I've been talking to tram and bus operators and public works depots. They weld brackets, frames and guard rails in small batches, can't find enough welders and have no room for a fenced cell. They need a six-axis collaborative welding robot arm, complete with its mount, a holder for the torch, and a hand-held teaching panel with an emergency stop. They buy by tender, so it has to be mid-priced, and their own fitters must be able to replace a failed drive on site. Plan for 500 a year.

It must carry 4 kg, torch included, at a reach of 1307.5 mm. It should come back to a taught point within 0.1 mm, weld round a corner without stopping to unwind, and hold its load if the power fails. People will work right beside it, so it has to pass ISO 10218-1, and the shops are dusty and splashy: IP54. Two people carry it from table to table, so everything except the cabinets stays under 45 kg. It has to hold on to a thick steel welding table without drilling. Some depots also have pedestals, with four M8 threads on a 132 mm circle and two 8 mm pins on the same circle, so it must go on those too.

The controller and the welder already exist, in cabinets of their own. The controller gives the arm 48 V and 1000 W. The tool end must be ISO 9409-1-50-4-M6, because the depots own other tools. The torch is an air-cooled 350 A MIG type with a 40 mm round body, and its hose pack comes in a 42.5 mm conduit. Welding current must never find its way into the arm.

The designer's answer:

**What 4 kg at full stretch asks of the shoulder**

I take reach from the shoulder axis, J2, to the last wrist axis: 615 mm of upper arm, 575 mm of forearm and 117.5 mm of wrist make 1307.5 mm. With the arm level, the payload alone asks 4 × 9.81 × 1.3075 = 51 N m of J2. I estimate the arm's own weight at another 117 N m, so J2 holds 168 N m. J3 sees about 70 N m. J1 turns about the vertical and only has to accelerate and stop the arm.

The worst wrist axis is J4. The flange can stand √(117.5² + 114²) = 164 mm from its axis, so 4 kg gives 6.4 N m, and the parts beyond J4 add about 3 N m. That is about 9.4 N m.

Six different joints would each be sized exactly, but a depot would need six spares. I use two sizes, three of each. J1 to J3 get a 116 mm housing with a size 25 strain wave reducer, J4 to J6 an 84 mm housing with a size 14, all at 100:1. Planetary gears would cost less, but their backlash works against 0.1 mm at 1.3 m. Each joint also reads its output with a 19-bit encoder, and one count at full reach is 2π × 1307.5 / 2¹⁹ = 0.016 mm.

The large motor gives 2.3 N m, so about 2.3 × 100 × 0.75 = 172 N m at the output, just above J2's need. The reducer takes 204 N m at its peak but only 140 N m on average, so J2 can't hold 4 kg at full stretch all day. A larger reducer would, but its flange doesn't fit a 116 mm joint: the size 25 already measures 107 mm. A fatter J3 would also load J2 further. So J2 gets a duty limit, on which the depots' answer is still open. The crossed roller bearing takes 215 N m of tilt, against about 170 N m at J1 with the arm at rest. The small motor gives 0.24 × 100 × 0.75 = 18 N m and its reducer is rated at 14 N m. J4 therefore has about 4.6 N m left. But the bracket described below puts the torch clamp up to √(294.5² + 278²) = 405 mm from J4's axis, where the rating allows only (14 − 3) / (9.81 × 0.405) = 2.8 kg for long.

The forearm steps back 130 mm from the upper arm's plane, so the elbow can fold to 165°. In one plane the two links would collide much earlier. Between the 88 mm waist and the 84 mm forearm, 130 − 44 − 42 = 44 mm stays free, and beside the 116 mm flare at the elbow 130 − 58 − 42 = 30 mm. That clears a finger but not a hand.

**Links and housings**

Each housing is a T of two equal cylinders: the reducer and motor lie in one, and the next link plugs into the other. At 1,500 a year of each size, gravity die casting in A356 round a sand core pays for its steel die. The core forms the side port and the wire channel. The foot, upper arm and elbow bend are needed only 500 times, so they are sand-cast. The arm's waist has a 4 mm wall, and 168 N m bends it at only 8 MPa; stiffness and castability set that wall. The forearm is a straight 6061 tube, 84 mm outside with a 3 mm wall, bonded over 20 mm laps and dowelled at both ends.

Links join by a spigot in a socket, with a dowel to clock them and radial screws: twelve M4 on the large size, eight M3 on the small. A bolted flange would need an outside rim that catches sleeves. A silicone band stretches over the screw heads and seals the gap. The caps are moulded in PC-ABS and sit on foam gaskets.

**Wires that turn, a brake that slips**

Supply, earth and bus run through the joints. Outside they would snag, and slip rings would add wear and cost to every axis. Each joint has a steel tube through its middle, 14 mm inside on the large size and 8 mm on the small. Four loose 2.4 mm cores (two at J6) pass it and lie in a service loop of 1¼ turns behind the output flange, so a turn spreads over 0.3 to 0.4 m. How many turns they last is to be tested. The torch's conduit is too thick for this. It runs outside in two rubber-lined holders.

A friction brake that holds J2 directly would be large, so I brake the motor shaft, where the torque is a hundredth. A spring lifts a pin between the spokes of a wheel, and a solenoid pulls it clear. Caught rigidly at 3500 rpm, the rotor would send its shock through the reducer, so the wheel is clamped between two dry linings and slips. On the large joints that happens at 0.35 × 2 × 180 N × 23.25 mm = 2.9 N m, or 293 N m at the output. That is 1.75 times J2's load and below the reducer's momentary limit of 369 N m. When J2's brake slips, J1's roller bearing briefly sees those 293 N m too, above its 215, which overloads it. On a pedestal, J1's brake can overload J2's bearing in the same way when the arm is stretched out. The small joints slip at 28 N m.

The price is play. Four spokes leave up to 90° / 100 = 0.9° at a large joint and three leave 1.2° at a small one. When power fails, the flange of the stretched arm can sag about 20 mm from J2, 11 mm from J3 and 3 mm from J4.

**Holding the table**

Screw clamps need a free table edge; switchable magnets hold anywhere on the plate. Three of 180 kg stand on a 160 mm radius, in a carrier of laser-cut, bent and welded steel. To tip the base, one magnet must lift about the line through the other two: 1766 N × 0.24 m = 424 N m, against 168 N m at rest and 293 N m when J2's brake slips. Twisting is weaker: with 350 N of weight, (3 × 1766 + 350) N × 0.16 m × 0.2 = about 180 N m on a dry table, and about 100 N m on an oily one. The controller therefore caps J1 at 65 N m and 60°/s on the magnets. If the power fails at that speed, J1's brake grips harder than the magnets and can twist the base on the plate by a few degrees.

The foot has the pedestal's 132 mm pattern and bolts through a 10 mm adapter plate into the carrier. On a pedestal that plate stays under the foot, because it closes the underside and takes the earth screw; otherwise the pedestal's top would have to do both. With the foot's bolts out, four M6 screws free it from the carrier. Nothing then clamps it to the foot, so for now it must be taped there before the arm is lifted, or it drops and hangs on its earth leads. Two holes in it take the pedestal's pins, a quarter turn from its own, and the M8 bolts still reach 9 mm into the pedestal's threads.

**Torch and pendant**

A cranked arm of 20 mm aluminium carries the torch beside the flange. The clamp grips it through a phenolic sleeve with a 3 mm wall, and even the dowel that clocks it is glass-epoxy, so no metal path leads through the clamp into the arm. The tool end has two buttons, a light ring and two M8 sockets. The pendant is a moulded two-part case, 286 × 208 mm, with a bought touch panel and a stop button with two break contacts. Teaching also needs a three-position enabling switch, and the 21 mm under the touch panel are too little for most of them. So it is a bought grip on a cord of its own: one hand holds it half-pressed, while the other leads the arm or works the panel on the table.

**Assembly and service**

Every joint is built and run in on the bench, then the arm goes together from the foot upward, with bands and caps last. To change a drive, a fitter takes off its cap and its neighbours', disconnects the leads, peels the bands off its seams and removes the radial screws. J1 to J3 share one module, apart from the lead through it. A changed joint must be calibrated again.

**Check against the brief**

- 4 kg at 1307.5 mm: met for short holds, missed for continuous ones. Beyond 1.0 m from J1, J2 may hold 4 kg for 55% of the time: 168 × ∛0.55 = 138 N m, under the rated 140. Both this and the motor's 172 N m are too close to rest on an estimated weight, so the arm must be weighed first. With the load's centre at the torch clamp, up to 287 mm further out, J2 needs about 179 N m, more than its motor gives for long, and J4 may hold only 2.8 kg for long.
- 0.1 mm repeatability: to be tested; the encoder count allows it.
- Welding round a corner: the joints turn 360° either way, J3 165°. How far the outside conduit follows is to be tested.
- Holding without power: met on every axis by torque (293 N m against J2's 179, 28 against J4's 19), after up to about 35 mm of sag at the flange, and more at the torch's tip. When J2's brake slips, it overloads J1's bearing, and on a pedestal J1's brake can overload J2's: up to 293 N m on a rating of 215.
- ISO 10218-1: missed at the elbow, where the 30 mm gap can trap a hand; the rest is to be tested. Contact is sensed from motor current, and the gap relies on that force limit.
- IP54: to be tested, once the empty M8 sockets have caps and the foot a gasket on its plate, which the model lacks.
- Under 45 kg: met for arm, mount, torch and pendant, at an estimated 37.2 kg. That leaves 7.8 kg for the hose pack and cables, which are still to be weighed, as are the changes below.
- Steel table without drilling: missed with the usual threefold margin for magnets: 424 / 3 = 141 N m, under J2's 168. It holds on thick, clean plate, with J1 slowed to 60°/s and a few degrees of twist if the power fails. Thin plate holds less.
- Pedestal: met with the adapter plate under the foot, for pins up to 10 mm high; the depots must say how high theirs are. Tool flange: met, with four M6 on 50 mm, a 31.5 mm recess and a 6 mm pin hole. Torch and conduit: met by size, with a 40 mm sleeve and 42.5 mm clamps.
- Hand-held panel with an emergency stop: met while the arm stands still. Missed while the panel moves it: one hand holds the enabling grip and the other works the screen, so the panel must lie on something, and a pedestal has no table.
- 48 V, 1000 W: met for seconds, with one large motor at its rated 720 W. For longer, the supply's 16 A fuse carries 48 × 16 = 768 W, too little for that motor's losses and the other joints. The three large motors can't all run at full power together, so the controller must cap the total draw.
- No welding current in the arm: met at the torch by layout, to be tested with spatter and dust on the sleeve, and with the torch's signal lead parked in its blind metal socket on the bracket; missed at the base. It stands metal to metal on the welding table and is earthed, so a loose return clamp could send current through its earth core.
- Drive changed on site: met by layout; the time is to be tested. How a fitter calibrates the new joint there must still be worked out.
- Mid price: not costed; it must be, at 500 a year, before release.

**A base that can tip, a gap that can trap a hand**

None of these changes is in the model that follows yet. The first seven hold up its release, and so does the depots' answer on J2:

- Magnets: for the threefold margin they must stand 3 × 168 / (1.5 × 1766) = 0.19 m out at rest, and 3 × 293 / (1.5 × 1766) = 0.33 m when J2's brake slips, which costs table space. A dry plate then also resists J1's brake, with 5648 × 0.33 × 0.2 = 373 N m, but an oily one, with about 205, doesn't: J1 needs a weaker slip spring, which a fitter must then put in its spare too. The carrier's 4 mm ears would then give sideways and need ribs. The conduit's holder on the upper arm needs a new place too, as it strikes a magnet that stands 0.2 m out.
- Foot: it needs an insulating sheet under its adapter plate, and insulating bushes on screws, bolts and pins. Two more screws must hold that plate to the foot when both are off the carrier. How wide the gaps must be with wet dust on them is to be tested.
- Elbow: a hand needs 100 mm, so the forearm must step back 58 + 42 + 100 = 200 mm. That takes a new bend, and new ways for the wires and the conduit.
- J1 and J2: J1 needs a roller bearing for more than 293 N m, as the linings' friction varies, and J2 one for more than J1's weakened brake gives, perhaps in a larger joint, which would be a third spare.
- Brake wheels: they need more spokes; how many the pin can catch is to be tested.
- Bracket: the clamp must come within 11 / (4 × 9.81) = 0.28 m of J4's axis, and the conduit must still find a way past J5's housing.
- Pendant: it needs a deeper case that takes the enabling switch, so that the panel can stay in the hand while the arm moves.
- J2: is 4 kg at full stretch for half the time enough for the depots? More takes a larger, heavier joint.

design.py (build123d, millimetres) builds the pieces and their assembly, and ends with product, the parts list, where each made piece names the folder of its shop programs. Its other words: bodies: what moves as one, the first standing still; joins: how the copies of a body hold; joints: a tree, each at 0 in the pose drawn; stops: copies that meet at the end of a range; couples: gears, screws, belts and cables; springs: their two ends; cables: drawn only; order: each copy with the way it comes from, and how far; show: about six seconds of the product at work; stands: false if it is held, hung or bolted down; mounted: what a wall, door or bench holds; yearly: how many are made in a year; spec: the ratings, loads, sizes and flows of such a product; drives: what moves each axis; tools: tool points with their payload. Part 1 of 4:

FILE: design.py
"""Six-axis collaborative welding arm, 4 kg and 1307.5 mm, on a three-magnet base, with its MIG torch and teach pendant."""

import math
from functools import cache
from types import SimpleNamespace

from build123d import *


# ---------------------------------------------------------------- arm
UPPER_ARM = 615  # J2 to J3
FOREARM = 575  # J3 to J4
FOREARM_SET_BACK = 130  # from the upper arm's plane
FLANGE_FACE = 114  # J5 to the tool flange
POSE = (37.5, -28, 105, 162, -79.5, 155)

# ---------------------------------------------------------------- screws and fits
PITCH = {2.5: 0.45, 3: 0.5, 4: 0.7, 5: 0.8, 6: 1, 8: 1.25}
CLEAR = {2.5: 2.9, 3: 3.4, 4: 4.5, 5: 5.5, 6: 6.6, 8: 9}
CAP_HEAD = {2.5: 4.5, 3: 5.5, 4: 7, 5: 8.5, 6: 10, 8: 13}
HEX_KEY = {2.5: 2, 3: 2.5, 4: 3, 5: 4, 6: 5, 8: 6}
SPIGOT_PLAY = 0.04  # off a small spigot's diameter
GLUE_PLAY = 0.06
JOURNAL_TIGHT, PIN_TIGHT = 0.01, 0.02  # over the bearings' and the plunger's bore
DOWEL_TIGHT, DOWEL_PLAY = 0.02, 0.02  # off the hole that holds a dowel; over it in the hole or slot that it enters
LEAD_IN = 0.5
SEAM_GAP = 0.5  # between a socket's end and its neighbour
HEAD_SUNK = 0.2  # seam screws lie this far under the band
BAND_STRETCH, BAND_LIP, BAND_RELIEF = 0.022, 0.6, 0.4  # a band is moulded under its seat's size; the neighbour folds its lip into the relief

# ---------------------------------------------------------------- joint modules
# A module's z runs from the output to the cap, its x to the side port; the origin is where the two axes cross.
# Sizes inside the housings
BULKHEAD = (-26, -14)
SEAL_WIDTH = 4
BEARING_WIDTH = 7
STACK_FOOT = -8.5  # the stator's iron stands here
PLATE_THICK = 11
PLATE_SPIGOT = 3
PLATE_SKEW = 10  # degrees: one of its screws is out of step, so that the plate fits one way only
SHIM = 0.3  # chosen to leave the rotor 0.02 to 0.05 of end play
TUBE_SEAL, TUBE_BEARING = 3, 4  # wide; they sit in the two ends of the rotor's bore
TUBE_PLAY, TUBE_TIGHT = 0.01, 0.04  # off its diameter; over the bore that it is pressed into
TUBE_SEAT, TUBE_HEAD, TUBE_MOUTH = 0.5, 1.5, 1  # the seat, over its diameter; its head's height; the flare at the wires' exit
TUBE_END, TUBE_FLAT = (0.6, 7), (0.2, 4.5)  # the encoder's end, off its diameter and long; the set screw's flat, deep and long
SEAL_LEAD = (0.4, 1.2)  # the cone that opens a seal's lip: rise and length
O_RING, O_RING_DEPTH = 1.5, 1.15  # the cord, and its groove's depth
FACE_GROOVE = 2  # wide, in the output flange; its O-ring keeps the reducer's grease from the screw holes
LINING, WHEEL_THICK, PRESSURE_PLATE, SLIP_SPRING = 0.5, 2, 1, 2.5
HUB_FLANGE, HUB_HIGH = 1.5, 2 * LINING + WHEEL_THICK + PRESSURE_PLATE + SLIP_SPRING
HUB_FLAT = (1, WHEEL_THICK - 0.5)  # the pressure plate's two flats: deep, and where they begin, which is lower than bare linings let it sink
SLIP_PLAY, SLIP_FREE = 0.2, 7  # off the hub's diameter; the slip spring's free height
CAP_WEB, CAP_SPIGOT, CAP_COLLAR = 1.5, 6.2, (1.2, 2)  # the spring cap; its collar, thick and high, centres the motor's encoder ring
RING_PLAY = 0.02  # off that collar's and that spigot's diameter
TRACK_THICK = 1.5
WHEEL_DROP = 3.5  # the shaft's end, below the deck
RECESS_DROP = (3.6, 5.5)  # under the wheel, and under the hub's flange
BRAKE_STROKE = 4
PIN_HEAD = (7, 5.5)  # across, high
PIN_STEM = (3, 10)
PIN_POCKET, PIN_AIR = (4.5, 4.5), 0.5  # the released pin stays this far off its bore's floor
SOLENOID, SOLENOID_POLE = (13, 16, 20), 2
SOLENOID_EAR = (1.5, 11.5, 1.2)  # its screws outward and to each side; thickness
TRACK_RISE = 8.5  # the encoder tracks, above the deck
RING_HUB, SET_SCREW = 5, (3, 3)  # the output encoder's hub, up to the tube's end
READER = (6, 8, 1)
BOARD = 1.6
LOW_STANDOFF, MID_STANDOFF, CAP_POST = 10, 7, 30
STANDOFF_STUD = 6
CONTROL_RISE = LOW_STANDOFF
POWER_RISE = LOW_STANDOFF + BOARD + MID_STANDOFF
TUBE_RISE = TRACK_RISE + RING_HUB
CORE_D, LANE_R = 2.4, 1.7  # the four loose cores that pass a joint, and their circle
BUNDLE_D = CORE_D + 2 * LANE_R
GROMMET_HOLE, GROMMET_HEAD, GROMMET_NECK, GROMMET_SQUEEZE = 9, 4, 7.8, 0.4
TIE = (2.5, 1)  # wide, thick
LOOP_TURNS, LOOP_BEND, LOOP_LEVEL, TAIL_LEVEL = 1.25, 8.5, 5.4, 9.5  # the service loop behind each output flange; levels are measured from the flange's back
LOOP_ROOM = (12, 9)  # deep in the next housing's port: where the lead's tail passes under the loop, and elsewhere
ANCHOR, ANCHOR_HALF, ANCHOR_SCREW = (6.5, 1.2), 4, (3, 6)  # the loop's tie anchor: wide and thick; from its middle to its screw and to its tie
NOTCH_CORNER = 4.5
GASKET, GASKET_GAP = 2, 1.35  # closed-cell EPDM foam, squeezed by a third
CAP_EDGE, CAP_DRAFT, CAP_RECESS = 3, 0.8, 2
SCOOP_DEPTH = 1.2


def joint_size(**sizes):
    j = SimpleNamespace(**sizes)
    j.r = j.d / 2
    j.front = -j.out + SEAM_GAP  # the housing's front face
    j.root = j.port - j.band  # where the port's lip begins
    j.lip_r = j.r - j.band_thick
    j.spigot_r = j.socket_r - j.seam_play / 2
    j.face = -j.out - 1.5  # the reducer's output face
    j.seat = j.face + j.flange_at + j.flange_thick  # the shoulder that carries the reducer
    j.ledge = j.deck - PLATE_THICK
    j.rear_bearing = j.ledge - PLATE_SPIGOT
    j.shaft_end = j.deck - WHEEL_DROP
    j.stack_top = STACK_FOOT + j.stack
    j.web_back = j.face - j.web
    j.recess_r = j.pin_r - 1.5
    j.back = -j.out - j.band  # the output flange's back
    j.tube_top = j.deck + TUBE_RISE
    j.wire_x = j.room_r - j.wire_inset
    return j


LARGE = joint_size(  # J1 to J3
    name="Large", d=116, out=73.5, port=73.5, top=68, rim=42, slant=17, cap_wall=2.5, blend=14,
    band=11, band_thick=2, socket_r=51.5, seam_play=0.08, shoulder_r=48, seam_screw=(4, 12), seam_count=12, seam_row=6.1, seam_dowel=(4, 8),
    gear=25, gear_d=107, gear_body_d=86, output_d=72, gear_bore=20, race=17, flange_at=26, flange_thick=10, tilt=215,
    spline_d=85, cup_d=62, gear_length=46, cam=(9, 6), gear_screw=(5, 20), gear_circle=48, gear_count=8,
    web=6, web_r=37, output_screw=(6, 16), output_circle=28, output_count=8, output_dowel=(5, 10), face_ring=24,
    bearing=(35, 47), bearing_name="ball bearing 6807-2RS, 35 x 47 x 7", seal_d=42, shaft_bore=21, shaft_screw=(3, 12), shaft_circle=14.75, nose=-31,
    stator_d=85, stator_bore=56, stack=23, winding=4.5, winding_d=80, magnet_bore=38,
    deck=31, room_r=54, fold=4, plate_screw=(4, 20), plate_circle=48, plate_first=25, standoff_r=44.5, standoff_first=64, post_r=50.3, post_first=45, cap_screw=10,
    pin_r=40, brake_angle=90, brake_side=1, hub_r=19.5, slip_r=27, slip_newtons=180, wheel_screw=(3, 16), spokes=4, motor_track=(22, 28), output_track=(13.5, 19.5),
    tube=(17, 14), tube_head=(24, 21), tube_bearing=("6703", 23), board_r=50, notch_x=37, channel=16, wire_inset=4.5, turn_r=8.5, anchor_r=41,
    terminal_pitch=5, bus_plug=(35, 24, -33),
    rated=140, peak=204, speed=210,
    motor="frameless servo motor 85 x 23, 48 V 720 W, 2.3 N m at 3000 rpm, 3500 rpm at most, 18 slots 16 poles, with thermistor",
    grams=dict(outer=440, inner=370, spline=190, cup=70, cam=160, stator=525, magnet=135, bearing=14, tube_bearing=4, motor_ring=22, output_ring=16))
SMALL = joint_size(  # J4 to J6
    name="Small", d=84, out=60, port=57.5, top=56, rim=34, slant=15, cap_wall=2, blend=13,
    band=8, band_thick=1.5, socket_r=37, seam_play=0.07, shoulder_r=34.5, seam_screw=(3, 8), seam_count=8, seam_row=4.3, seam_dowel=(3, 6),
    gear=14, gear_d=73, gear_body_d=56, output_d=39, gear_bore=11, race=14, flange_at=20, flange_thick=7, tilt=41,
    spline_d=50, cup_d=36, gear_length=34, cam=(6, 5), gear_screw=(4, 16), gear_circle=32.5, gear_count=6,
    web=4.5, web_r=27, output_screw=(4, 12), output_circle=12.5, output_count=6, output_dowel=(3, 8), face_ring=15,
    bearing=(25, 37), bearing_name="BEARING 6805", seal_d=32, shaft_bore=13, shaft_screw=(2.5, 10), shaft_circle=10.25, nose=-30,
    stator_d=60, stator_bore=39, stack=9, winding=4, winding_d=55.5, magnet_bore=28,
    deck=21, room_r=38.5, fold=3, plate_screw=(3, 20), plate_circle=34, plate_first=85, standoff_r=32, standoff_first=35, post_r=34.8, post_first=60, cap_screw=8,
    pin_r=28, brake_angle=120, brake_side=-1, hub_r=13.5, slip_r=18.5, slip_newtons=25, wheel_screw=(2.5, 16), spokes=3, motor_track=(16, 20.5), output_track=(10, 15),
    tube=(10, 8), tube_head=(16, 13), tube_bearing=("6700", 15), board_r=37, notch_x=28, channel=12.5, wire_inset=2.7, turn_r=7.2, anchor_r=30,
    terminal_pitch=3.5, bus_plug=(24.5, -18.5, 36),
    rated=14, peak=36, speed=360,
    motor="frameless servo motor 60 x 9, 48 V 150 W, 0.24 N m at 6000 rpm, 12 slots 10 poles, with thermistor",
    grams=dict(outer=170, inner=85, spline=50, cup=18, cam=37, stator=115, magnet=35, bearing=11, tube_bearing=2, motor_ring=12, output_ring=10))
RATIO = 100
CAM_SCREWS, WHEEL_SCREWS = 4, 3

# ---------------------------------------------------------------- links
WAIST_D, ARM_WALL = 88, 4
LOWER_FLARE, UPPER_FLARE = 95, 70
ARM_RING_R, ARM_RING_DEPTH = 44, 5
ARM_LENGTH = UPPER_ARM - 2 * LARGE.port  # between the two sockets
BEND_END, BEND_WALL, BEND_RING = 64, 4.5, 4.5  # the bend meets the forearm this far from J3
TUBE_WALL, TUBE_SEAT_D, TUBE_LAP, LAP_DOWEL = 3, 80, 20, (4, 6)
TUBE_LENGTH = FOREARM - SMALL.port - SEAM_GAP - BEND_END
PLUG_BORE, END_RING = 63, 4

# ---------------------------------------------------------------- foot and magnetic base
FOOT_D, FOOT_FLANGE, FOOT_HEIGHT, FOOT_TURN = 149, 20, 83, 102
FOOT_CIRCLE, FOOT_BOLT, FOOT_BOLT_SEAT = 66, (8, 30), 11  # four M8 on 132, two 8 mm pins
FOOT_WASHER, FOOT_COUNTERBORE = (8.5, 14, 2), 14.25  # hardened, sunk under each bolt's head: bore, across, thick
FOOT_WASHER_SEAT = FOOT_BOLT_SEAT - FOOT_WASHER[2]
FOOT_PIN = (8, 16)
FOOT_BORE_R = 53
SCALLOP = (46, 64)  # wide at its wall and at the rim
GLAND_AT, GLAND_BOSS = (77, 14), 28
EARTH_AT, EARTH_SCREW, LUG = (30, -65), (4, 8), (0.8, 14, 4.4)  # inside the foot, out and round; a lug's thickness, length and barrel
HEX_R, HEX_THICK, CARRIER_BORE = 101, 10, 80
HEX_CIRCLE, HEX_SCREW, HEX_SCREW_SEAT = 80, (6, 12), 3.5  # the heads clear the foot's rim, so that the plate can go with the foot
CARRIER_TOP, CARRIER_SIDE, CARRIER_INSIDE, CARRIER_CORNER = 44, (4, 40), 92, 112
CARRIER_PLATE, CARRIER_BEND_R, EAR_ANGLE = 10, 5, 30
MAGNET_CIRCLE, MAGNET_D, MAGNET_FLATS, MAGNET_HIGH, MAGNET_COVER = 160, 90, 66, 48, 14
MAGNET_HOLES = ((-19, 32), (19, 16))  # along the flat, high
MAGNET_SCREW, COVER_SCREW, COVER_HOLES, COVER_SEAT = (6, 12), (4, 16), (27, 23), 5
EAR_END = MAGNET_CIRCLE + 30
LEVER_HIGH, LEVER_LENGTH, LEVER_ON = 98, 128, -93

# ---------------------------------------------------------------- tool end
TOOL_BOTTOM, TOOL_LEDGE, TOOL_LEDGE_R = -94, 5, 26.5
LIGHT_RING, LIGHT_SHEET, RING_SPACER = 2.5, 3, 6  # its gap; the silicone before it is squeezed; the spacers that carry the screws' load
TOOL_CIRCLE, TOOL_SCREW, TOOL_DOWEL = 30.5, (3, 12), (3, 10)
BUTTON_Z, BUTTON_ANGLES, BUTTON_THREAD = -79, (-47, 47), (10, 0.75)
SOCKET_Z, SOCKET_ANGLES, SOCKET_THREAD = -77, (164, 196), (8, 0.5)
SPOT_FACE_R = 40  # the buttons and sockets seat here
ISO_D, ISO_STEP, ISO_RECESS, ISO_CIRCLE, ISO_PIN = 63, 8, (31.5, 6), 25, (6, 12)  # ISO 9409-1-50-4-M6
TOOL_BOARD_R, TOOL_BOARD_CIRCLE, TOOL_SPACER, TOOL_BOARD_SCREW = 25.5, 20, 3, (2.5, 10)
TOOL_PLUGS = ((6, 0), (6, 8))  # supply and bus, on the tool board
FLANGE_TOP = TOOL_BOTTOM - LIGHT_RING

# ---------------------------------------------------------------- torch, from the flange's face; x toward the torch
DISC_D, DISC_THICK, DISC_PILOT, DISC_SLOT, DISC_SEAT = 72, 18, 4, 2, 8.5
BRACKET_THICK, BRACKET_WIDE, BRACKET_LEAN, BRACKET_X = 20, 32, 34, 16
BRACKET_SCREWS, BRACKET_SEAT, BRACKET_EDGE = (11, 25), 9, 0.8
TORCH_AT, TORCH_TILT = (177, 0, -164), 12
CLAMP_LONG, CLAMP_WIDE, CLAMP_BACK, CLAMP_FRONT, CLAMP_SLIT, CLAMP_BEVEL = 38, 70, 37, 32, 1, 18
CLAMP_SCREW, CLAMP_HOLES, CLAMP_SEAT, SADDLE_SEAT, SADDLE_SLOT = (5, 20), (28, 9), 10, 30, 2
SLEEVE_D, SLEEVE_RIM, SLEEVE_SLIT, SLIT_TURN, TORCH_D = 46, (52, 7), 2, -45, 40
TORCH_DOWEL, TORCH_DOWEL_SEAT = (4, 12), 6  # it stands in the saddle, and clocks sleeve and torch
CUFF_TOP, CUFF_RIB = 60, (3, 24, -12)  # the rib's width, reach and angle
NECK_D, NECK_KNEE, NECK_BEND, NECK_R, NECK_TURN, NOZZLE = 19, 190, 45, 70, -18, (45, 62)
PLUG_AT = (42, -54)
BRACKET_HOLES = ((-55, 12), (-46, -9), (-68, -6))  # in the clamp's x and z

# ---------------------------------------------------------------- conduit and pendant
CONDUIT_D, LINER, STRAP, STRAP_WIDE, STRAP_NUT = 42.5, 2.5, 1.5, 20, 12
STRAP_GAP = 5  # between the ears of a clamp that squeezes a link
UPPER_HOLDER = (238, -17, 60)  # along the link, turned about it, stud
FORE_HOLDER = (300, 5, 115)
PENDANT_AT, PENDANT_TURN = (417, 200), 20
PENDANT = (286, 208)
PENDANT_NOTCH, PENDANT_CORNER = (-46, 16), 22
SHELL_HIGH, BEZEL_HIGH, PENDANT_WALL, PENDANT_DRAFT = 30, 8, 2.5, 2
SCREEN, SCREEN_AT, PANEL_THICK = (230, 148), (0, 6), 12
STOP_AT, POWER_AT = (-69, -85), (-108, -85)
PENDANT_BOSSES, BOSS_DROP, PENDANT_SCREW = ((-129, -72), (-26, -77), (129, -58), (129, 82), (-26, 93), (-129, 82)), 6, (2.9, 13)
GRIP_X, GRIP = 33, (58, 19)  # the hollow for the fingers: wide, high
PALM_Y, PALM, PALM_LEAN = 5, (34, 130, 17), 40  # under the left edge: deep, long, high
KEY_X, CORD_X, SIDE_Z, PANEL_HOLE = -8, 100, 16, 12.2
PANEL_POSTS = [(x, y) for x in (-88, 80) for y in (-40, 55)]
JACK_X, JACK = 101, (16, 15, 16)  # wide, deep, high
FRONT_PANELS, PANEL_TOP, PANEL_SUNK = ((-24, 68), (79, 121)), 25, 0.6  # sunk in the front wall, from x to x
JACK_DIMPLES, DIMPLE = ((115.5, 19), (115.5, 11)), (2.5, 0.5)
CORNER_SLOT = (7, 21)  # in the front left corner: wide, high
RIM_GASKET = 3  # wide
ENABLE_AT, ENABLE_GRIP = (-40, 140), (130, 40, 32)  # the enabling grip, in the pendant's frame; long, wide, high


# ================================================================ features
UP, DOWN = (Align.CENTER, Align.CENTER, Align.MIN), (Align.CENTER, Align.CENTER, Align.MAX)


def polar(r, angle):
    return r * math.cos(math.radians(angle)), r * math.sin(math.radians(angle))


def circle_of(r, count, first=0):
    return [polar(r, first + 360 * k / count) for k in range(count)]


def on(z, points, flipped=False):
    """Places on the level z, looking up or down."""
    return [Pos(x, y, z) * Rot(180 * flipped, 0, 0) for x, y in points]


def broken(points):
    """An outline whose corners (u, v, c) are chamfered by c."""
    out = []
    for before, (u, v, *c), after in zip(points[-1:] + points[:-1], points, points[1:] + points[:1]):
        for q in (before, after) if c else ():
            share = c[0] / math.hypot(q[0] - u, q[1] - v)
            out.append((u + (q[0] - u) * share, v + (q[1] - v) * share))
        out += [] if c else [(u, v)]
    return out


def sketch(points, plane=Plane.XY):
    return plane * Face(Wire.make_polygon(broken(points)))


def turned(points, mode=Mode.ADD):
    """Revolves a section of (r, z) corners about z."""
    revolve(sketch(points, Plane.XZ), Axis.Z, mode=mode)


def ring(inner, outer, z0, z1):
    return [(inner, z0), (outer, z0), (outer, z1), (inner, z1)]


def drilled(d, depth):
    Cylinder(d / 2, depth, align=DOWN, mode=Mode.SUBTRACT)


def thread_depths(m, engaged):
    """How deep a blind hole is tapped and drilled for a screw that enters so far."""
    tap = round(engaged + 1.5 * PITCH[m] + 0.1, 1)
    return tap, round(tap + 1.5 * PITCH[m] + 0.2, 1)


def tapped(m, engaged):
    tap, drill = thread_depths(m, engaged)
    drilled(m, tap)
    drilled(m - PITCH[m], drill)


def loop(points):
    """A closed smooth curve through the points."""
    return Wire([Edge.make_spline(points, periodic=True, parameters=list(range(len(points) + 1)))])


def simple(points):
    with BuildPart() as part:
        turned(points)
    return part.part


# ================================================================ standard parts
@cache
def cap_screw(m, length):
    with BuildPart() as screw:
        turned([(0, -length), (m / 2, -length, m / 8), (m / 2, 0), (CAP_HEAD[m] / 2, 0), (CAP_HEAD[m] / 2, m, m / 10), (0, m)])
        with BuildSketch(Plane.XY.offset(m)):
            RegularPolygon(HEX_KEY[m] / 2, 6, major_radius=False)
        extrude(amount=-0.55 * m, mode=Mode.SUBTRACT)
    return screw.part


@cache
def sunk_screw(m, length):
    with BuildPart() as screw:
        turned([(0, -length), (m / 2, -length, m / 10), (m / 2, -0.62 * m), (1.12 * m, 0), (0, 0)])
        with BuildSketch():
            RegularPolygon(m / 3.2, 6, major_radius=False)
        extrude(amount=-0.45 * m, mode=Mode.SUBTRACT)
    return screw.part


@cache
def round_screw(m, length, head, high):
    with BuildPart() as screw:
        turned([(0, -length), (m / 2, -length, m / 8), (m / 2, 0), (head / 2, 0), (head / 2, 0.25 * high), (0.42 * head, 0.65 * high), (0.24 * head, high), (0, high)])
        with BuildSketch(Plane.XY.offset(high)):
            RegularPolygon(m / 3.2, 6, major_radius=False)
        extrude(amount=-0.6 * high, mode=Mode.SUBTRACT)
    return screw.part


@cache
def dowel(d, length):
    return simple([(0, 0), (d / 2, 0, d / 10), (d / 2, length, d / 10), (0, length)])


@cache
def set_screw(m, length):
    with BuildPart() as screw:
        turned([(0, -length), (m / 2, -length, m / 8), (m / 2, 0), (0, 0)])
        with BuildSketch():
            RegularPolygon(m / 4, 6, major_radius=False)
        extrude(amount=-0.4 * m, mode=Mode.SUBTRACT)
    return screw.part


@cache
def standoff(length):
    with BuildPart() as part:
        with BuildSketch():
            RegularPolygon(2.75, 6, major_radius=False, rotation=30)
        extrude(amount=length)
        Cylinder(1.5, STANDOFF_STUD, align=DOWN)
        with Locations((0, 0, length)):
            drilled(3, min(length - 2, 8))
    return part.part


@cache
def gland(m, flats, high, cable):
    with BuildPart() as part:
        turned([(0, -8), (m / 2, -8), (m / 2, 5.5), (0.55 * flats, 5.5), (0.55 * flats, high - 5), (0.4 * flats, high), (0, high)])
        with BuildSketch():
            RegularPolygon(flats / 2, 6, major_radius=False)
        extrude(amount=3.5)
        Hole(cable / 2)
    return part.part


@cache
def thin_nut(m, flats, high):
    with BuildPart() as part:
        with BuildSketch():
            RegularPolygon(flats / 2, 6, major_radius=False)
            Circle(m / 2, mode=Mode.SUBTRACT)
        extrude(amount=high)
    return part.part


# ================================================================ seams: a spigot in a socket, a dowel in a slot, radial screws, a band over them
# A seam's z points out of the socket, from its end face.
def seam_places(j, r):
    return [Rot(0, 0, 360 * (k + 0.5) / j.seam_count) * Pos(r, 0, -j.seam_row) * Rot(0, 90, 0) for k in range(j.seam_count)]


def key_place(j, r):
    """On the radial dowel that clocks a seam and takes the shocks of its torque"""
    return Pos(r, 0, -j.band / 2) * Rot(0, 90, 0)


def key_foot(j):
    return j.lip_r - 1 - j.seam_dowel[1]


def key_slot_depth(j):
    return (j.band + j.seam_dowel[0]) / 2 + 0.5


def seam_engaged(j):
    return j.spigot_r - (j.lip_r - HEAD_SUNK - j.seam_screw[1])


def socket_holes(j, seam):
    m = j.seam_screw[0]
    clear, mouth, through = CLEAR[m] / 2, 1.12 * m + HEAD_SUNK + 0.05, j.socket_r - j.lip_r - 0.5
    hole = simple([(0, through), (clear, through), (clear, clear - mouth + 0.05), (mouth, 0.05), (0, 0.05)])
    add([seam * p * hole for p in seam_places(j, j.lip_r)], mode=Mode.SUBTRACT)
    with Locations(seam * Pos((j.socket_r + j.lip_r) / 2, 0, 0)):
        Box(j.lip_r - j.socket_r + 1, j.seam_dowel[0] + DOWEL_PLAY, key_slot_depth(j), align=DOWN, mode=Mode.SUBTRACT)


def spigot_holes(j, seam, bore_r=None):
    """Blind, or through to the spigot's bore."""
    with Locations([seam * p for p in seam_places(j, j.spigot_r)]):
        if bore_r:
            drilled(j.seam_screw[0], j.spigot_r - bore_r + 0.5)
        else:
            tapped(j.seam_screw[0], seam_engaged(j))
    with Locations(seam * key_place(j, j.spigot_r)):
        drilled(j.seam_dowel[0] - DOWEL_TIGHT, j.spigot_r - (bore_r or key_foot(j)) + 0.5)


def socket_section(j, end, way=1):
    """A socket's corners from the root of its lip round to the edge of its shoulder."""
    root = end - way * j.band
    return [(j.lip_r, root), (j.lip_r, end), (j.socket_r, end, LEAD_IN), (j.socket_r, root), (j.shoulder_r, root)]


def band_section(j):
    inner, outer, edge, lip = j.lip_r * (1 - BAND_STRETCH), j.r + 0.1, SEAM_GAP - 0.1, SEAM_GAP + BAND_LIP
    return [(inner, -j.band), (outer, -j.band), (outer, edge), (outer - 0.7, edge), (outer - 0.9, -BAND_RELIEF), (inner + 1, -BAND_RELIEF), (inner + 0.6, lip), (inner + 0.1, lip), (inner, edge)]


def band(j):
    """Stretched over the screw heads; its greased lip seals against the neighbour."""
    # Drawn as moulded; on the arm it stands 1 mm further out
    with BuildPart() as part:
        turned(band_section(j))
    return part.part


# ================================================================ joint module: housing and cap
def rim_plane(j, lift=0):
    return Plane(Pos(0, 0, j.rim) * Rot(0, -j.slant, 0)).offset(lift)


def port_seam(j):
    return Pos(j.port, 0, 0) * Rot(0, 90, 0)


def saddle(j):
    """The side port's neck, which flares into the barrel."""
    neck, count = j.r - 0.5, 48
    turns = [2 * math.pi * k / count - math.pi / 2 for k in range(count)]

    def point(t, c, s):
        far = neck + j.blend * (s * s - 0.75 * max(s, 0) ** 4)
        crease, foot = math.sqrt(j.r**2 - (neck * c) ** 2), math.sqrt((j.r - 0.4) ** 2 - (far * c) ** 2)
        r = neck + t * t * (far - neck)
        return (1 - t) ** 2 * j.root + 2 * t * (1 - t) * crease + t * t * foot, r * c, r * s

    loops = [loop([point(k / 6, math.cos(a), math.sin(a)) for a in turns]) for k in range(7)]
    hub = loop([(0, 10 * math.cos(a), 10 * math.sin(a)) for a in turns])
    return Solid(Shell([*Shell.make_loft(loops).faces(), *Shell.make_loft([loops[-1], hub], True).faces(), Face(loops[0]), Face(hub)])).fix()


def scoop(j):
    """The shallow crescent on the barrel's back."""
    fall, x = math.tan(math.radians(j.slant)), -0.45 * j.r
    tip, far = j.rim + x * fall - 0.2 * j.r, -j.r - 2
    with BuildPart() as part:
        extrude(sketch([(x, tip), (far, tip + (far - x) * fall), (far, tip + (far - x) * 0.95)], Plane.XZ), amount=j.d, both=True)
        with Locations((SCOOP_DEPTH, 0, 0)):
            Cylinder(j.r, 2 * j.d, mode=Mode.SUBTRACT)
    return part.part


def barrel(j, front, back):
    """The housing's outside, with square ends."""
    crescent = scoop(j)
    with BuildPart() as part:
        turned(ring(0, j.r, front, back))
        add(saddle(j))
        add(crescent, mode=Mode.SUBTRACT)
    return part.part


def housing_bores(j):
    """The machined inside, from the front face to the cap."""
    bearing_r, under = j.bearing[1] / 2, BULKHEAD[1] - BEARING_WIDTH
    gear_r, spline_r, seal_r, stator_r = j.gear_d / 2 + 0.2, j.spline_d / 2, j.seal_d / 2, j.stator_d / 2
    return [(0, j.front), (gear_r + LEAD_IN, j.front), (gear_r, j.front + LEAD_IN), (gear_r, j.seat), (spline_r, j.seat, LEAD_IN), (spline_r, BULKHEAD[0]),
            (seal_r, BULKHEAD[0], LEAD_IN), (seal_r, BULKHEAD[0] + SEAL_WIDTH), (seal_r - 1, BULKHEAD[0] + SEAL_WIDTH), (seal_r - 1, under), (bearing_r, under),
            (bearing_r, BULKHEAD[1], LEAD_IN), (stator_r - 1, BULKHEAD[1]), (stator_r - 1, STACK_FOOT), (stator_r, STACK_FOOT), (stator_r, j.ledge, LEAD_IN),
            (j.room_r, j.ledge), (j.room_r, j.top), (0, j.top)]


def port_room(j, r, end):
    """The cored hollow of the side port, the wires' channel from it to the boards, and the flats on the barrel that leave room for the service loop."""
    with BuildPart() as part:
        with BuildSketch(Plane.YZ):
            Circle(r)
        extrude(amount=end)
        Cylinder(j.r - 1, 2 * j.d, mode=Mode.SUBTRACT)
        high = 0.68 * j.r
        for x, low in ((j.stator_d / 2 + 3.5, BULKHEAD[1]), (j.stator_d / 2 - 7, j.stack_top + 0.5)):
            with BuildSketch(Plane.YZ.offset(x)):
                with Locations((0, (low + high) / 2)):
                    RectangleRounded(2 * j.channel + (x > j.stator_d / 2), high - low + (x > j.stator_d / 2), 4)
            extrude(amount=j.r - x)
        for deep, low, top in ((LOOP_ROOM[0], j.seat + 4, j.ledge - 4), (LOOP_ROOM[1], 0, high)):
            x = j.root - deep
            with BuildSketch(Plane.YZ.offset(x)):
                with Locations((0, (low + top) / 2)):
                    RectangleRounded(2 * math.sqrt((j.r - 1) ** 2 - x * x) + 2, top - low, 4)
            extrude(amount=j.r - x)
    return part.part


def gear_holes(j):
    return circle_of(j.gear_circle, j.gear_count, 180 / j.gear_count)


def plate_holes(j):
    return [polar(j.plate_circle, j.plate_first + 360 * k / j.fold - PLATE_SKEW * (k == j.fold // 2)) for k in range(j.fold)]


def housing(j):
    outside, hollow = barrel(j, j.front, j.top), port_room(j, j.shoulder_r, j.port)
    lip, socket = simple(ring(0, j.lip_r, -j.band - 1, 0)), simple([(0, -j.band), (j.socket_r, -j.band), (j.socket_r, -LEAD_IN), (j.socket_r + LEAD_IN, 0), (0, 0)])
    with BuildPart() as part:
        add(outside)
        with Locations(rim_plane(j).location):
            Cylinder(j.r + 10, j.d, align=UP, mode=Mode.SUBTRACT)
        add(port_seam(j) * lip)
        add(port_seam(j) * socket, mode=Mode.SUBTRACT)
        turned(housing_bores(j), Mode.SUBTRACT)
        add(hollow, mode=Mode.SUBTRACT)
        with Locations(on(j.seat, gear_holes(j), True)):
            tapped(j.gear_screw[0], j.gear_screw[1] - j.flange_thick)
        with Locations(on(j.ledge, plate_holes(j))):
            tapped(j.plate_screw[0], j.plate_screw[1] - PLATE_THICK)
        socket_holes(j, port_seam(j))
    return part.part


def post_holes(j):
    return circle_of(j.post_r, j.fold, j.post_first)


def cap_body(j, wall=0):
    """The cap's outside, or with a wall the room in it, before the slanted rim is cut."""
    low = j.rim - j.r * math.tan(math.radians(j.slant)) - 3
    with BuildPart() as part:
        with BuildSketch(Plane.XY.offset(low)):
            Circle(j.r + 0.2 - wall)
        extrude(amount=j.top - wall - low, taper=CAP_DRAFT)
        fillet(part.edges().sort_by(Axis.Z)[-1], CAP_EDGE - 0.7 * wall)
    return part.part


def cap_room(j):
    room = cap_body(j, j.cap_wall)
    with BuildPart() as part:
        add(room)
        with BuildSketch(Plane.XY.offset(j.deck + CAP_POST)):
            with PolarLocations(j.post_r + 3, j.fold, j.post_first):
                SlotCenterToCenter(6, 8.4)
        extrude(amount=j.top - j.deck - CAP_POST, taper=-2, mode=Mode.SUBTRACT)
        with Locations(on(j.deck + CAP_POST, post_holes(j))):
            Cylinder(CLEAR[3] / 2, j.top - CAP_RECESS - j.deck - CAP_POST, align=UP)
    return part.part


def cap_skin(j):
    outside = cap_body(j)
    with BuildPart() as part:
        add(outside)
        with Locations(on(j.top, post_holes(j))):
            drilled(6.2, CAP_RECESS)
        with BuildSketch(Plane.XY.offset(j.top)):  # the crease across the top
            with Locations((0.2 * j.r, 0)):
                SlotOverall(1.6 * j.r, 1.4, rotation=90)
        extrude(amount=-0.4, taper=30, mode=Mode.SUBTRACT)
    return part.part


def cap(j):
    skin, room = cap_skin(j), cap_room(j)
    with BuildPart() as part:
        add(skin)
        add(room, mode=Mode.SUBTRACT)
        split(bisect_by=rim_plane(j, GASKET_GAP), keep=Keep.TOP)
    return part.part


def gasket_ovals(j):
    """Half-axes of the gasket's outer and inner edge."""
    return [(r / math.cos(math.radians(j.slant)), r) for r in (j.r - 0.3, j.room_r + 0.2)]


def gasket(j):
    outer, inner = gasket_ovals(j)
    with BuildPart() as part:
        with BuildSketch():
            Ellipse(*outer)
            Ellipse(*inner, mode=Mode.SUBTRACT)
        extrude(amount=GASKET)
    return part.part


# ================================================================ joint module: cup-type strain wave unit with its crossed roller bearing
def output_holes(j):
    return circle_of(j.output_circle, j.output_count)


def output_dowel_at(j):
    return polar(j.output_circle, 180 / j.output_count)


def race_ridge(j, play):
    r, z = j.output_d / 2 + play, j.face + j.race / 2 + 1
    return [(r, z - 3), (r + 3, z), (r, z + 3)]


def gear_outer(j):
    flange = j.face + j.flange_at
    with BuildPart() as part:
        turned([(j.output_d / 2 + 0.1, j.face + 2.5), (j.gear_body_d / 2, j.face + 2.5, 0.5), (j.gear_body_d / 2, flange), (j.gear_d / 2, flange), (j.gear_d / 2, j.seat, 0.5),
                (j.spline_d / 2 - SPIGOT_PLAY / 2, j.seat), (j.spline_d / 2 - SPIGOT_PLAY / 2, j.seat - 2), (j.output_d / 2 + 0.1, j.seat - 2), *race_ridge(j, 0.1)[::-1]])
        with Locations(on(j.seat, gear_holes(j))):
            drilled(CLEAR[j.gear_screw[0]], j.flange_thick)
    return part.part


def gear_inner(j):
    with BuildPart() as part:
        turned([(j.gear_bore / 2, j.face), (j.output_d / 2, j.face, 0.3), *race_ridge(j, 0), (j.output_d / 2, j.face + j.race), (j.gear_bore / 2, j.face + j.race)])
        with Locations(on(j.face, output_holes(j), True)):
            drilled(j.output_screw[0], j.race - 4)
        with Locations(on(j.face, [output_dowel_at(j)], True)):
            drilled(j.output_dowel[0] + DOWEL_PLAY, j.output_dowel[1] - j.web + 1)
    return part.part


def o_ring_at(j):
    return j.spline_d / 2 - O_RING_DEPTH, j.seat + 3.5  # the groove's floor and middle


def circular_spline(j):
    (floor, z), r, back = o_ring_at(j), j.spline_d / 2 - SPIGOT_PLAY / 2, j.face + j.gear_length
    return simple([(j.cup_d / 2 + 0.7, j.seat - 2), (r, j.seat - 2), (r, z - 1.05), (floor, z - 1.05), (floor, z + 1.05), (r, z + 1.05), (r, back, 0.5), (j.cup_d / 2 + 0.7, back)])


def flexspline(j):
    z, r, back = j.face + j.race, j.cup_d / 2, j.face + j.gear_length - 1
    return simple([(j.gear_bore / 2, z), (0.64 * r, z), (0.64 * r, z + 1.5), (r, z + 1.5, 0.8), (r, j.seat - 2), (r + 0.5, j.seat - 2), (r + 0.5, back), (r - 0.6, back),
                   (r - 0.6, z + 2.2, 0.5), (0.64 * r, z + 2.2), (0.64 * r, z + 3.5), (j.gear_bore / 2, z + 3.5)])


def cam_holes(j):
    return circle_of(j.shaft_circle, CAM_SCREWS, 45)


def wave_generator(j):
    wide, web = j.cam
    r, shaft, front = j.cup_d / 2 - 0.7, j.bearing[0] / 2 + 0.02, j.nose - web
    with BuildPart() as part:
        turned([(j.shaft_bore / 2, front), (r - 3.2, front), (r - 3.2, front + 1), (r - 1.2, front + 1), (r - 1.2, front - 1), (r, front - 1, 0.3), (r, front - 1 + wide),
                (shaft + 3, front - 1 + wide), (shaft + 3, j.nose + 3.5), (shaft, j.nose + 3.5, 0.3), (shaft, j.nose), (j.shaft_bore / 2, j.nose)])
        with Locations(on(j.nose, cam_holes(j))):
            drilled(CLEAR[j.shaft_screw[0]], web)
    return part.part


def o_ring(bore):
    with BuildPart() as part:
        Torus((bore + O_RING) / 2, O_RING / 2)
    return part.part


def face_groove(j):
    """Inner and outer radius: the O-ring lies against the outer wall, where the grease presses it."""
    outer = j.face_ring / 2 + O_RING
    return outer - FACE_GROOVE, outer


def flange_section(j):
    seat, pilot = (j.tube[0] + TUBE_SEAT) / 2, j.output_d / 2 + SPIGOT_PLAY / 2
    return [(seat, j.face, 0.3), (pilot, j.face), (pilot, -j.out, 0.3), (j.spigot_r, -j.out, 0.3), (j.spigot_r, j.back, LEAD_IN), (flange_hub_r(j), j.back),
            (flange_hub_r(j), j.back - TUBE_HEAD), (seat + 0.3, j.back - TUBE_HEAD), (seat + 0.3, j.back), (seat, j.back + 0.3)]


def flange_hub_r(j):
    return j.tube_head[0] / 2 + 0.5


def anchor_place(j):
    """On the output flange's back, looking out of it; the lead runs along x."""
    return Pos(0, j.anchor_r, j.back) * Rot(180, 0, 0)


def anchor_screw_place(j, lift=0):
    return anchor_place(j) * Pos(-ANCHOR_HALF, 0, lift)


def output_flange(j):
    with BuildPart() as part:
        turned(flange_section(j))
        turned(ring(flange_hub_r(j), j.web_r, j.back, j.web_back), Mode.SUBTRACT)
        turned(ring(*face_groove(j), j.face - O_RING_DEPTH, j.face), Mode.SUBTRACT)
        with Locations((0, 0, j.back)):  # the slot for the cable tube's head
            Box(2 * j.web_r, j.tube_head[1] + DOWEL_PLAY, TUBE_HEAD, align=DOWN, mode=Mode.SUBTRACT)
        with Locations(on(j.face, output_holes(j))):
            drilled(CLEAR[j.output_screw[0]], j.web)
        with Locations(on(j.face, [output_dowel_at(j)])):
            drilled(j.output_dowel[0] - DOWEL_TIGHT, j.web)
        with Locations(anchor_screw_place(j)):
            tapped(ANCHOR_SCREW[0], ANCHOR_SCREW[1] - ANCHOR[1])
        spigot_holes(j, Pos(0, 0, -j.out))
    return part.part


def tube_end_r(j):
    return (j.tube[0] - TUBE_END[0]) / 2


def tube_rounds(j):
    """The ground diameters, from and to: the seat in the flange, the length that seal and bearing run on, and the encoder's end. A cone leads onto each."""
    step = j.tube_top - TUBE_END[1]
    return [(j.tube[0] + TUBE_SEAT + TUBE_TIGHT, j.back, j.face - 0.5), (j.tube[0] - TUBE_PLAY, j.face + 0.5, step - SEAL_LEAD[1]), (2 * tube_end_r(j) - TUBE_PLAY, step, j.tube_top)]


def tube_section(j, stock=0):
    bore, head, foot = j.tube[1] / 2, j.tube_head[0] / 2, j.back - TUBE_HEAD
    rounds = [(d / 2 + stock, z) for d, *ends in tube_rounds(j) for z in ends]
    return [(bore, foot, TUBE_MOUTH), (head, foot), (head, j.back), *rounds[:-1], (*rounds[-1], 0.2 + stock), (bore, j.tube_top, 0.2)]


def cable_tube(j):
    """Guards the wires from the rotor, and brings the output's angle back to its encoder. It is pressed into the flange up to its head, whose flats key it.
    The land under the seal's lip is plunge-ground and hard-chromed; the set screw's flat lies below the lip, on the thinner end."""
    with BuildPart() as part:
        turned(tube_section(j))
        with Locations(on(j.back, [(0, side * (j.tube_head[1] / 2 + 2)) for side in (-1, 1)])):
            Box(j.tube_head[0], 4, TUBE_HEAD, align=DOWN, mode=Mode.SUBTRACT)
        with Locations((TUBE_FLAT[0] - tube_end_r(j) - 1, 0, j.tube_top)):
            Box(2, j.tube[0], TUBE_FLAT[1], align=DOWN, mode=Mode.SUBTRACT)
    return part.part


def make_grommet():
    """Slit, so that it goes round the threaded lead; a tie draws its neck tight, and keeps twist and pull from the terminals."""
    bore, hole, neck, tip = (BUNDLE_D - GROMMET_SQUEEZE) / 2, GROMMET_HOLE / 2, GROMMET_NECK / 2, -BOARD - 1.8
    with BuildPart() as part:
        turned([(bore + 0.8, tip), (hole - 0.3, tip), (hole + 0.5, -BOARD), (hole, -BOARD), (hole, 0), (hole + 1.5, 0), (hole + 1.5, 1.2, 0.4), (neck, 1.2), (neck, GROMMET_HEAD),
                (bore, GROMMET_HEAD, 0.3), (bore, -BOARD)])
        with Locations((hole, 0, 0)):
            Box(2 * hole, 0.1, 3 * GROMMET_HEAD, mode=Mode.SUBTRACT)
    return part.part


def make_grommet_tie():
    (wide, thick), r, low = TIE, GROMMET_NECK / 2 - 0.02, GROMMET_HEAD - TIE[0] - 0.2
    with BuildPart() as part:
        turned(ring(r, r + thick, low, low + wide))
        with Locations((0, r + thick + 0.8, low)):
            Box(4, 2.6, wide, align=UP)
    return part.part


def make_loop_anchor():
    """Its tie holds the far end of the service loop to the output flange."""
    (wide, thick), r = ANCHOR, BUNDLE_D / 2 - 0.1
    with BuildPart() as part:
        with BuildSketch():
            SlotCenterToCenter(2 * ANCHOR_HALF, wide)
            with Locations((-ANCHOR_HALF, 0)):
                Circle(CLEAR[ANCHOR_SCREW[0]] / 2, mode=Mode.SUBTRACT)
        extrude(amount=thick)
        with BuildSketch(Plane.YZ.offset(ANCHOR_HALF)):
            Rectangle(r, LOOP_LEVEL, align=(Align.CENTER, Align.MIN))
            with Locations((0, LOOP_LEVEL)):
                Circle(r + TIE[1])
                Circle(r, mode=Mode.SUBTRACT)
        extrude(amount=TIE[0] / 2, both=True)
    return part.part


# ================================================================ joint module: motor, brake and encoders
def stator(j):
    r, bore, wound = (j.stator_d - GLUE_PLAY) / 2, j.stator_bore / 2, j.winding_d / 2
    low, high = STACK_FOOT - j.winding, j.stack_top + j.winding
    return simple([(bore, STACK_FOOT), (bore + 1.5, STACK_FOOT), (bore + 1.5, low, 1.5), (wound, low, 1.5), (wound, STACK_FOOT), (r, STACK_FOOT, 0.3), (r, j.stack_top),
                   (wound, j.stack_top), (wound, high, 1.5), (bore + 1.5, high, 1.5), (bore + 1.5, j.stack_top), (bore, j.stack_top)])


def magnet_ring(j):
    return simple(ring(j.magnet_bore / 2, j.stator_bore / 2 - 0.6, STACK_FOOT - 1, j.stack_top + 1))


def shaft_section(j, stock=0):
    bore, journal, seat = j.shaft_bore / 2, (j.bearing[0] + JOURNAL_TIGHT) / 2 + stock, (j.magnet_bore - GLUE_PLAY) / 2
    collar, mouth, front, rear = j.magnet_bore / 2 + 1.5, j.tube_bearing[1] / 2, j.nose + TUBE_SEAL, j.shaft_end - TUBE_BEARING
    return [(mouth, j.nose, 0.3), (journal - stock - SEAL_LEAD[0], j.nose), (journal, j.nose + SEAL_LEAD[1] * (1 + stock / SEAL_LEAD[0])), (journal, BULKHEAD[1]), (seat, BULKHEAD[1]), (seat, BULKHEAD[1] + 2), (collar, BULKHEAD[1] + 2, 0.3), (collar, STACK_FOOT - 1),
            (seat, STACK_FOOT - 1), (seat, j.rear_bearing, 0.3), (journal, j.rear_bearing), (journal, j.shaft_end, 0.3), (mouth, j.shaft_end, 0.3),
            (mouth, rear), (bore, rear), (bore, front), (mouth, front)]


def wheel_holes(j):
    return circle_of(j.shaft_circle, WHEEL_SCREWS)


def rotor_shaft(j):
    """The land under the seal's lip is nitrided to 52 HRC and plunge-ground; the threads close under it stay soft."""
    with BuildPart() as part:
        turned(shaft_section(j))
        with Locations(on(j.nose, cam_holes(j), True)):
            tapped(j.shaft_screw[0], j.shaft_screw[1] - j.cam[1])
        with Locations(on(j.shaft_end, wheel_holes(j))):
            tapped(j.wheel_screw[0], j.wheel_screw[1] - HUB_HIGH - CAP_WEB)
    return part.part


def ball_track(j, play):
    r, z = j.bearing[0] / 2 + 1.9 + play, BEARING_WIDTH / 2
    return [(r, 0), (r, z - 1.8), (r + 1.8, z), (r, z + 1.8), (r, BEARING_WIDTH)]


def bearing_inner(j):
    return simple([(j.bearing[0] / 2, 0), *ball_track(j, 0), (j.bearing[0] / 2, BEARING_WIDTH)])


def bearing_outer(j):
    return simple([(j.bearing[1] / 2, 0, 0.3), (j.bearing[1] / 2, BEARING_WIDTH, 0.3), *ball_track(j, 0.05)[::-1]])


def lip_seal(shaft, bore, wide):
    """Its open side, at z = 0, faces the grease."""
    lip, r, wall = shaft / 2 - 0.1, bore / 2 + 0.02, 0.25 * wide
    return simple([(lip, wall), (lip + 0.5, 0.4), (lip + wall + 0.2, 0.4), (lip + wall + 0.2, wide - wall), (r - wall, wide - wall), (r - wall, 0), (r, 0), (r, wide, 0.3),
                   (lip + 0.5, wide), (lip + 0.5, 0.6 * wide), (lip, 0.4 * wide)])


def tube_bearing(j):
    inner, outer, wide = j.tube[0] / 2, j.tube_bearing[1] / 2, TUBE_BEARING
    return simple([(inner, 0, 0.2), (inner + 0.8, 0), (inner + 0.8, 0.3), (outer - 0.8, 0.3), (outer - 0.8, 0), (outer, 0, 0.2), (outer, wide, 0.2),
                   (outer - 0.8, wide), (outer - 0.8, wide - 0.3), (inner + 0.8, wide - 0.3), (inner + 0.8, wide), (inner, wide, 0.2)])


def shim(j):
    return simple(ring(j.bearing[1] / 2 - 2.5, j.bearing[1] / 2 - 0.05, 0, SHIM))


def brake_place(j):
    """On the deck, at the brake pin; x points outward."""
    return Rot(0, 0, j.brake_angle) * Pos(j.pin_r, 0, j.deck)


def solenoid_holes(j):
    return [tuple((brake_place(j) * Pos(SOLENOID_EAR[0], side * SOLENOID_EAR[1])).position)[:2] for side in (-1, 1)]


def standoff_holes(j):
    return circle_of(j.standoff_r, j.fold, j.standoff_first)


def plate_section(j):
    seat, spigot, r = j.bearing[1] / 2, (j.stator_d - SPIGOT_PLAY) / 2, j.room_r - 0.4
    lip, floor, well = j.rear_bearing + BEARING_WIDTH + SHIM, j.deck - RECESS_DROP[0], j.deck - RECESS_DROP[1]
    return [(seat, j.rear_bearing, LEAD_IN), (spigot, j.rear_bearing, LEAD_IN), (spigot, j.ledge), (r, j.ledge, 0.3), (r, j.deck, 0.3), (j.recess_r, j.deck, 0.3),
            (j.recess_r, floor), (j.slip_r + 1, floor), (j.slip_r + 1, well), (seat - 3, well), (seat - 3, lip), (seat, lip)]


def winding_groove(j):
    """Inner and outer radius, and depth: the long stator's winding reaches into the rear plate."""
    return j.stator_bore / 2 + 0.5, j.winding_d / 2 + 0.5, j.stack_top + j.winding + 0.5 - j.rear_bearing


def rear_plate(j):
    inner, outer, deep = winding_groove(j)
    with BuildPart() as part:
        turned(plate_section(j))
        if deep > 0:
            turned(ring(inner, outer, j.rear_bearing, j.rear_bearing + deep), Mode.SUBTRACT)
        with BuildSketch(Plane.XY.offset(j.deck)):  # the wires' notch
            with Locations((j.notch_x + 15, 0)):
                RectangleRounded(30, 2 * j.channel, NOTCH_CORNER)
        extrude(amount=-PLATE_THICK - PLATE_SPIGOT, mode=Mode.SUBTRACT)
        with Locations(brake_place(j)):
            drilled(PIN_HEAD[0] + 0.1, PIN_AIR - PIN_FOOT)
        with Locations(on(j.deck, plate_holes(j))):
            drilled(CLEAR[j.plate_screw[0]], PLATE_THICK)
        with Locations(on(j.deck, standoff_holes(j) + post_holes(j))):
            tapped(3, STANDOFF_STUD)
        with Locations(on(j.deck, solenoid_holes(j))):
            tapped(2.5, 6 - SOLENOID_EAR[2])
    return part.part


def hub_section(j):
    bore, pilot, seat = j.shaft_bore / 2, (j.bearing[0] + JOURNAL_TIGHT + SPIGOT_PLAY) / 2, j.hub_r - SLIP_PLAY / 2
    return [(bore, 0), (pilot, 0), (pilot, -HUB_FLANGE, 0.3), (j.slip_r, -HUB_FLANGE), (j.slip_r, 0), (seat, 0), (seat, HUB_HIGH, 0.3), (bore, HUB_HIGH, 0.3)]


def hub_flat(j):
    return j.hub_r - HUB_FLAT[0] - SLIP_PLAY / 2


def brake_hub(j):
    """On the shaft's end. The brake wheel is sprung between two dry linings, and slips there when the pin catches it at speed."""
    with BuildPart() as part:
        turned(hub_section(j))
        with Locations(on(HUB_FLAT[1], [(0, side * (hub_flat(j) + 1)) for side in (-1, 1)])):
            Box(2 * j.hub_r, 2, HUB_HIGH, align=UP, mode=Mode.SUBTRACT)
        with Locations(on(HUB_HIGH, wheel_holes(j))):
            drilled(CLEAR[j.wheel_screw[0]], HUB_HIGH)
    return part.part


def lining(j):
    return simple(ring(j.hub_r, j.slip_r, 0, LINING))


def pressure_plate(j):
    """Turns with the hub, so that the spring doesn't rub."""
    with BuildSketch() as bore:
        Circle(j.hub_r)
        Rectangle(j.d, 2 * (j.hub_r - HUB_FLAT[0]), mode=Mode.INTERSECT)
    with BuildPart() as part:
        Cylinder(j.slip_r, PRESSURE_PLATE, align=UP)
        extrude(bore.sketch, amount=PRESSURE_PLATE, mode=Mode.SUBTRACT)
    return part.part


def slip_spring(j):
    return simple(ring(j.hub_r + 0.5, j.slip_r - 1.5, 0, SLIP_SPRING))

def brake_wheel(j):
    """Its spokes pass the pin's stem, and catch on its head."""
    tip, disc = j.pin_r - PIN_STEM[0] / 2 - 0.5, j.slip_r + 0.5
    with BuildPart() as part:
        with BuildSketch() as star:
            Circle(disc)
            with PolarLocations(tip / 2, j.spokes, j.brake_angle + 180 / j.spokes):
                Rectangle(tip, 6)
            fillet([v for v in star.vertices() if abs(math.hypot(v.X, v.Y) - disc) < 0.01 and len([e for e in star.edges() if e.geom_type == GeomType.LINE and e.distance_to(v) < 0.01])], 2)
            Circle(j.hub_r, mode=Mode.SUBTRACT)
        extrude(amount=WHEEL_THICK)
    return part.part


def spring_cap_section(j):
    (inner, outer), (thick, high) = j.motor_track, CAP_COLLAR
    bore, spigot, collar = j.tube[0] / 2 + 0.5, (j.shaft_bore - RING_PLAY) / 2, inner - RING_PLAY / 2
    return [(bore, -CAP_SPIGOT), (spigot, -CAP_SPIGOT, 0.3), (spigot, 0), (outer, 0), (outer, CAP_WEB), (collar, CAP_WEB), (collar, CAP_WEB + high, 0.3),
            (inner - thick, CAP_WEB + high), (inner - thick, CAP_WEB), (bore, CAP_WEB)]


def spring_cap(j):
    """Presses the slip spring, and carries the motor's encoder ring. Its spigot enters the hub's bore, and its screws the shaft, while the spring is still free."""
    with BuildPart() as part:
        turned(spring_cap_section(j))
        with Locations(on(CAP_WEB, wheel_holes(j))):
            drilled(CLEAR[j.wheel_screw[0]], CAP_WEB)
    return part.part


def motor_ring(j):
    return simple(ring(*j.motor_track, CAP_WEB, TRACK_RISE + WHEEL_DROP - HUB_HIGH))


def ring_hub_r(j):
    return tube_end_r(j) + SET_SCREW[1]


def set_screw_place(r):
    """On the output encoder's hub, over the tube's flat."""
    return Pos(-r, 0, RING_HUB - TUBE_FLAT[1] / 2) * Rot(0, -90, 0)


def output_ring(j):
    """It stops on the tube's end, and comes off with its set screw, so that the joint can be opened."""
    tube, bore, hub, track = tube_end_r(j), j.tube[1] / 2, ring_hub_r(j), j.output_track[1]
    with BuildPart() as part:
        turned([(tube, -TRACK_THICK, 0.3), (track, -TRACK_THICK), (track, 0), (hub, 0), (hub, RING_HUB + 1, 0.3), (bore, RING_HUB + 1, 0.3), (bore, RING_HUB), (tube, RING_HUB)])
        with Locations(set_screw_place(hub)):
            drilled(SET_SCREW[0], SET_SCREW[1] + 0.5)
    return part.part


def reader_places(j):
    """Under the control board: one over the motor's track, and two facing each other over the output's, whose mean is free of its runout."""
    return [Rot(0, 0, angle) * Pos(sum(track) / 2, 0, j.deck + CONTROL_RISE) for angle, track in ((180, j.motor_track), (300, j.output_track), (120, j.output_track))]


@cache
def make_encoder_reader():
    with BuildPart() as part:
        Box(*READER, align=DOWN)
    return part.part


PIN_FOOT = -BRAKE_STROKE - PIN_HEAD[1]  # below the deck, with the brake released
SPRING = dict(wire=0.3, outer=4, active_coils=7, free_length=12.5, fitted_length=PIN_POCKET[1] + PIN_AIR)  # 1.75 N released, 0.8 N set


def pin_section(stock=0):
    pocket, head, stem, top = PIN_POCKET[0] / 2, PIN_HEAD[0] / 2 + stock, (PIN_STEM[0] + PIN_TIGHT) / 2 + stock, PIN_HEAD[1] + PIN_STEM[1]
    return [(0, PIN_POCKET[1]), (pocket, PIN_POCKET[1]), (pocket, 0), (head, 0, 0.3), (head, PIN_HEAD[1], 0.1 + stock), (stem, PIN_HEAD[1]), (stem, top, 0.3), (0, top)]


@cache
def make_brake_pin():
    with BuildPart() as part:
        turned(pin_section())
    return part.part


@cache
def make_brake_spring():
    with BuildPart() as part:
        turned(ring(SPRING["outer"] / 2 - SPRING["wire"], SPRING["outer"] / 2, 0, SPRING["fitted_length"]))
    return part.part


@cache
def make_solenoid():
    out, side, thick = SOLENOID_EAR
    with BuildPart() as part:
        Box(*SOLENOID, align=UP)
        with Locations((out, 0)):
            Box(6, 2 * side + 5.5, thick, align=UP)
        with Locations(on(thick, [(out, -side), (out, side)])):
            drilled(CLEAR[2.5], thick)
        Hole(CLEAR[3] / 2)
        with Locations((0, 0, SOLENOID[2])):  # down to the pole, on which the plunger seats
            drilled(5.1, SOLENOID[2] - SOLENOID_POLE)
    return part.part


@cache
def make_plunger():
    socket, top = PIN_STEM[1] - BRAKE_STROKE, SOLENOID[2] + 4
    return simple([(0, socket), (PIN_STEM[0] / 2, socket), (PIN_STEM[0] / 2, SOLENOID_POLE), (2.5, SOLENOID_POLE), (2.5, top, 0.4), (0, top)])


# ================================================================ joint module: boards
def board_outline(j, bore):
    with BuildSketch() as outline:
        Circle(j.board_r)
        Circle(bore, mode=Mode.SUBTRACT)
        with Locations((j.wire_x - 4.3 + 10, 0)):
            RectangleRounded(20, 2 * j.channel + 2, 2, mode=Mode.SUBTRACT)
        with PolarLocations(j.pin_r - SOLENOID[0] / 2 - 1 + 15, 1, j.brake_angle):
            RectangleRounded(30, SOLENOID[1] + 2, 2, mode=Mode.SUBTRACT)
        with PolarLocations(j.post_r + 4, j.fold, j.post_first):
            SlotCenterToCenter(8, 8, mode=Mode.SUBTRACT)
    return outline.sketch


def board_bore(j, power):
    return GROMMET_HOLE / 2 if power else ring_hub_r(j) + 0.5


def joint_board(j, power):
    outline = board_outline(j, board_bore(j, power))
    with BuildPart() as part:
        extrude(outline, amount=BOARD)
        with Locations(on(BOARD, standoff_holes(j))):
            drilled(3.2, BOARD)
    return part.part


# ================================================================ the two sizes of each module piece
def make_large_housing():
    return housing(LARGE)


def make_small_housing():
    return housing(SMALL)


def make_large_cap():
    return cap(LARGE)


def make_small_cap():
    return cap(SMALL)


def make_large_gasket():
    return gasket(LARGE)


def make_small_gasket():
    return gasket(SMALL)


def make_large_band():
    return band(LARGE)


def make_small_band():
    return band(SMALL)


def make_large_output_flange():
    return output_flange(LARGE)


def make_small_output_flange():
    return output_flange(SMALL)


def make_large_cable_tube():
    return cable_tube(LARGE)


def make_small_cable_tube():
    return cable_tube(SMALL)
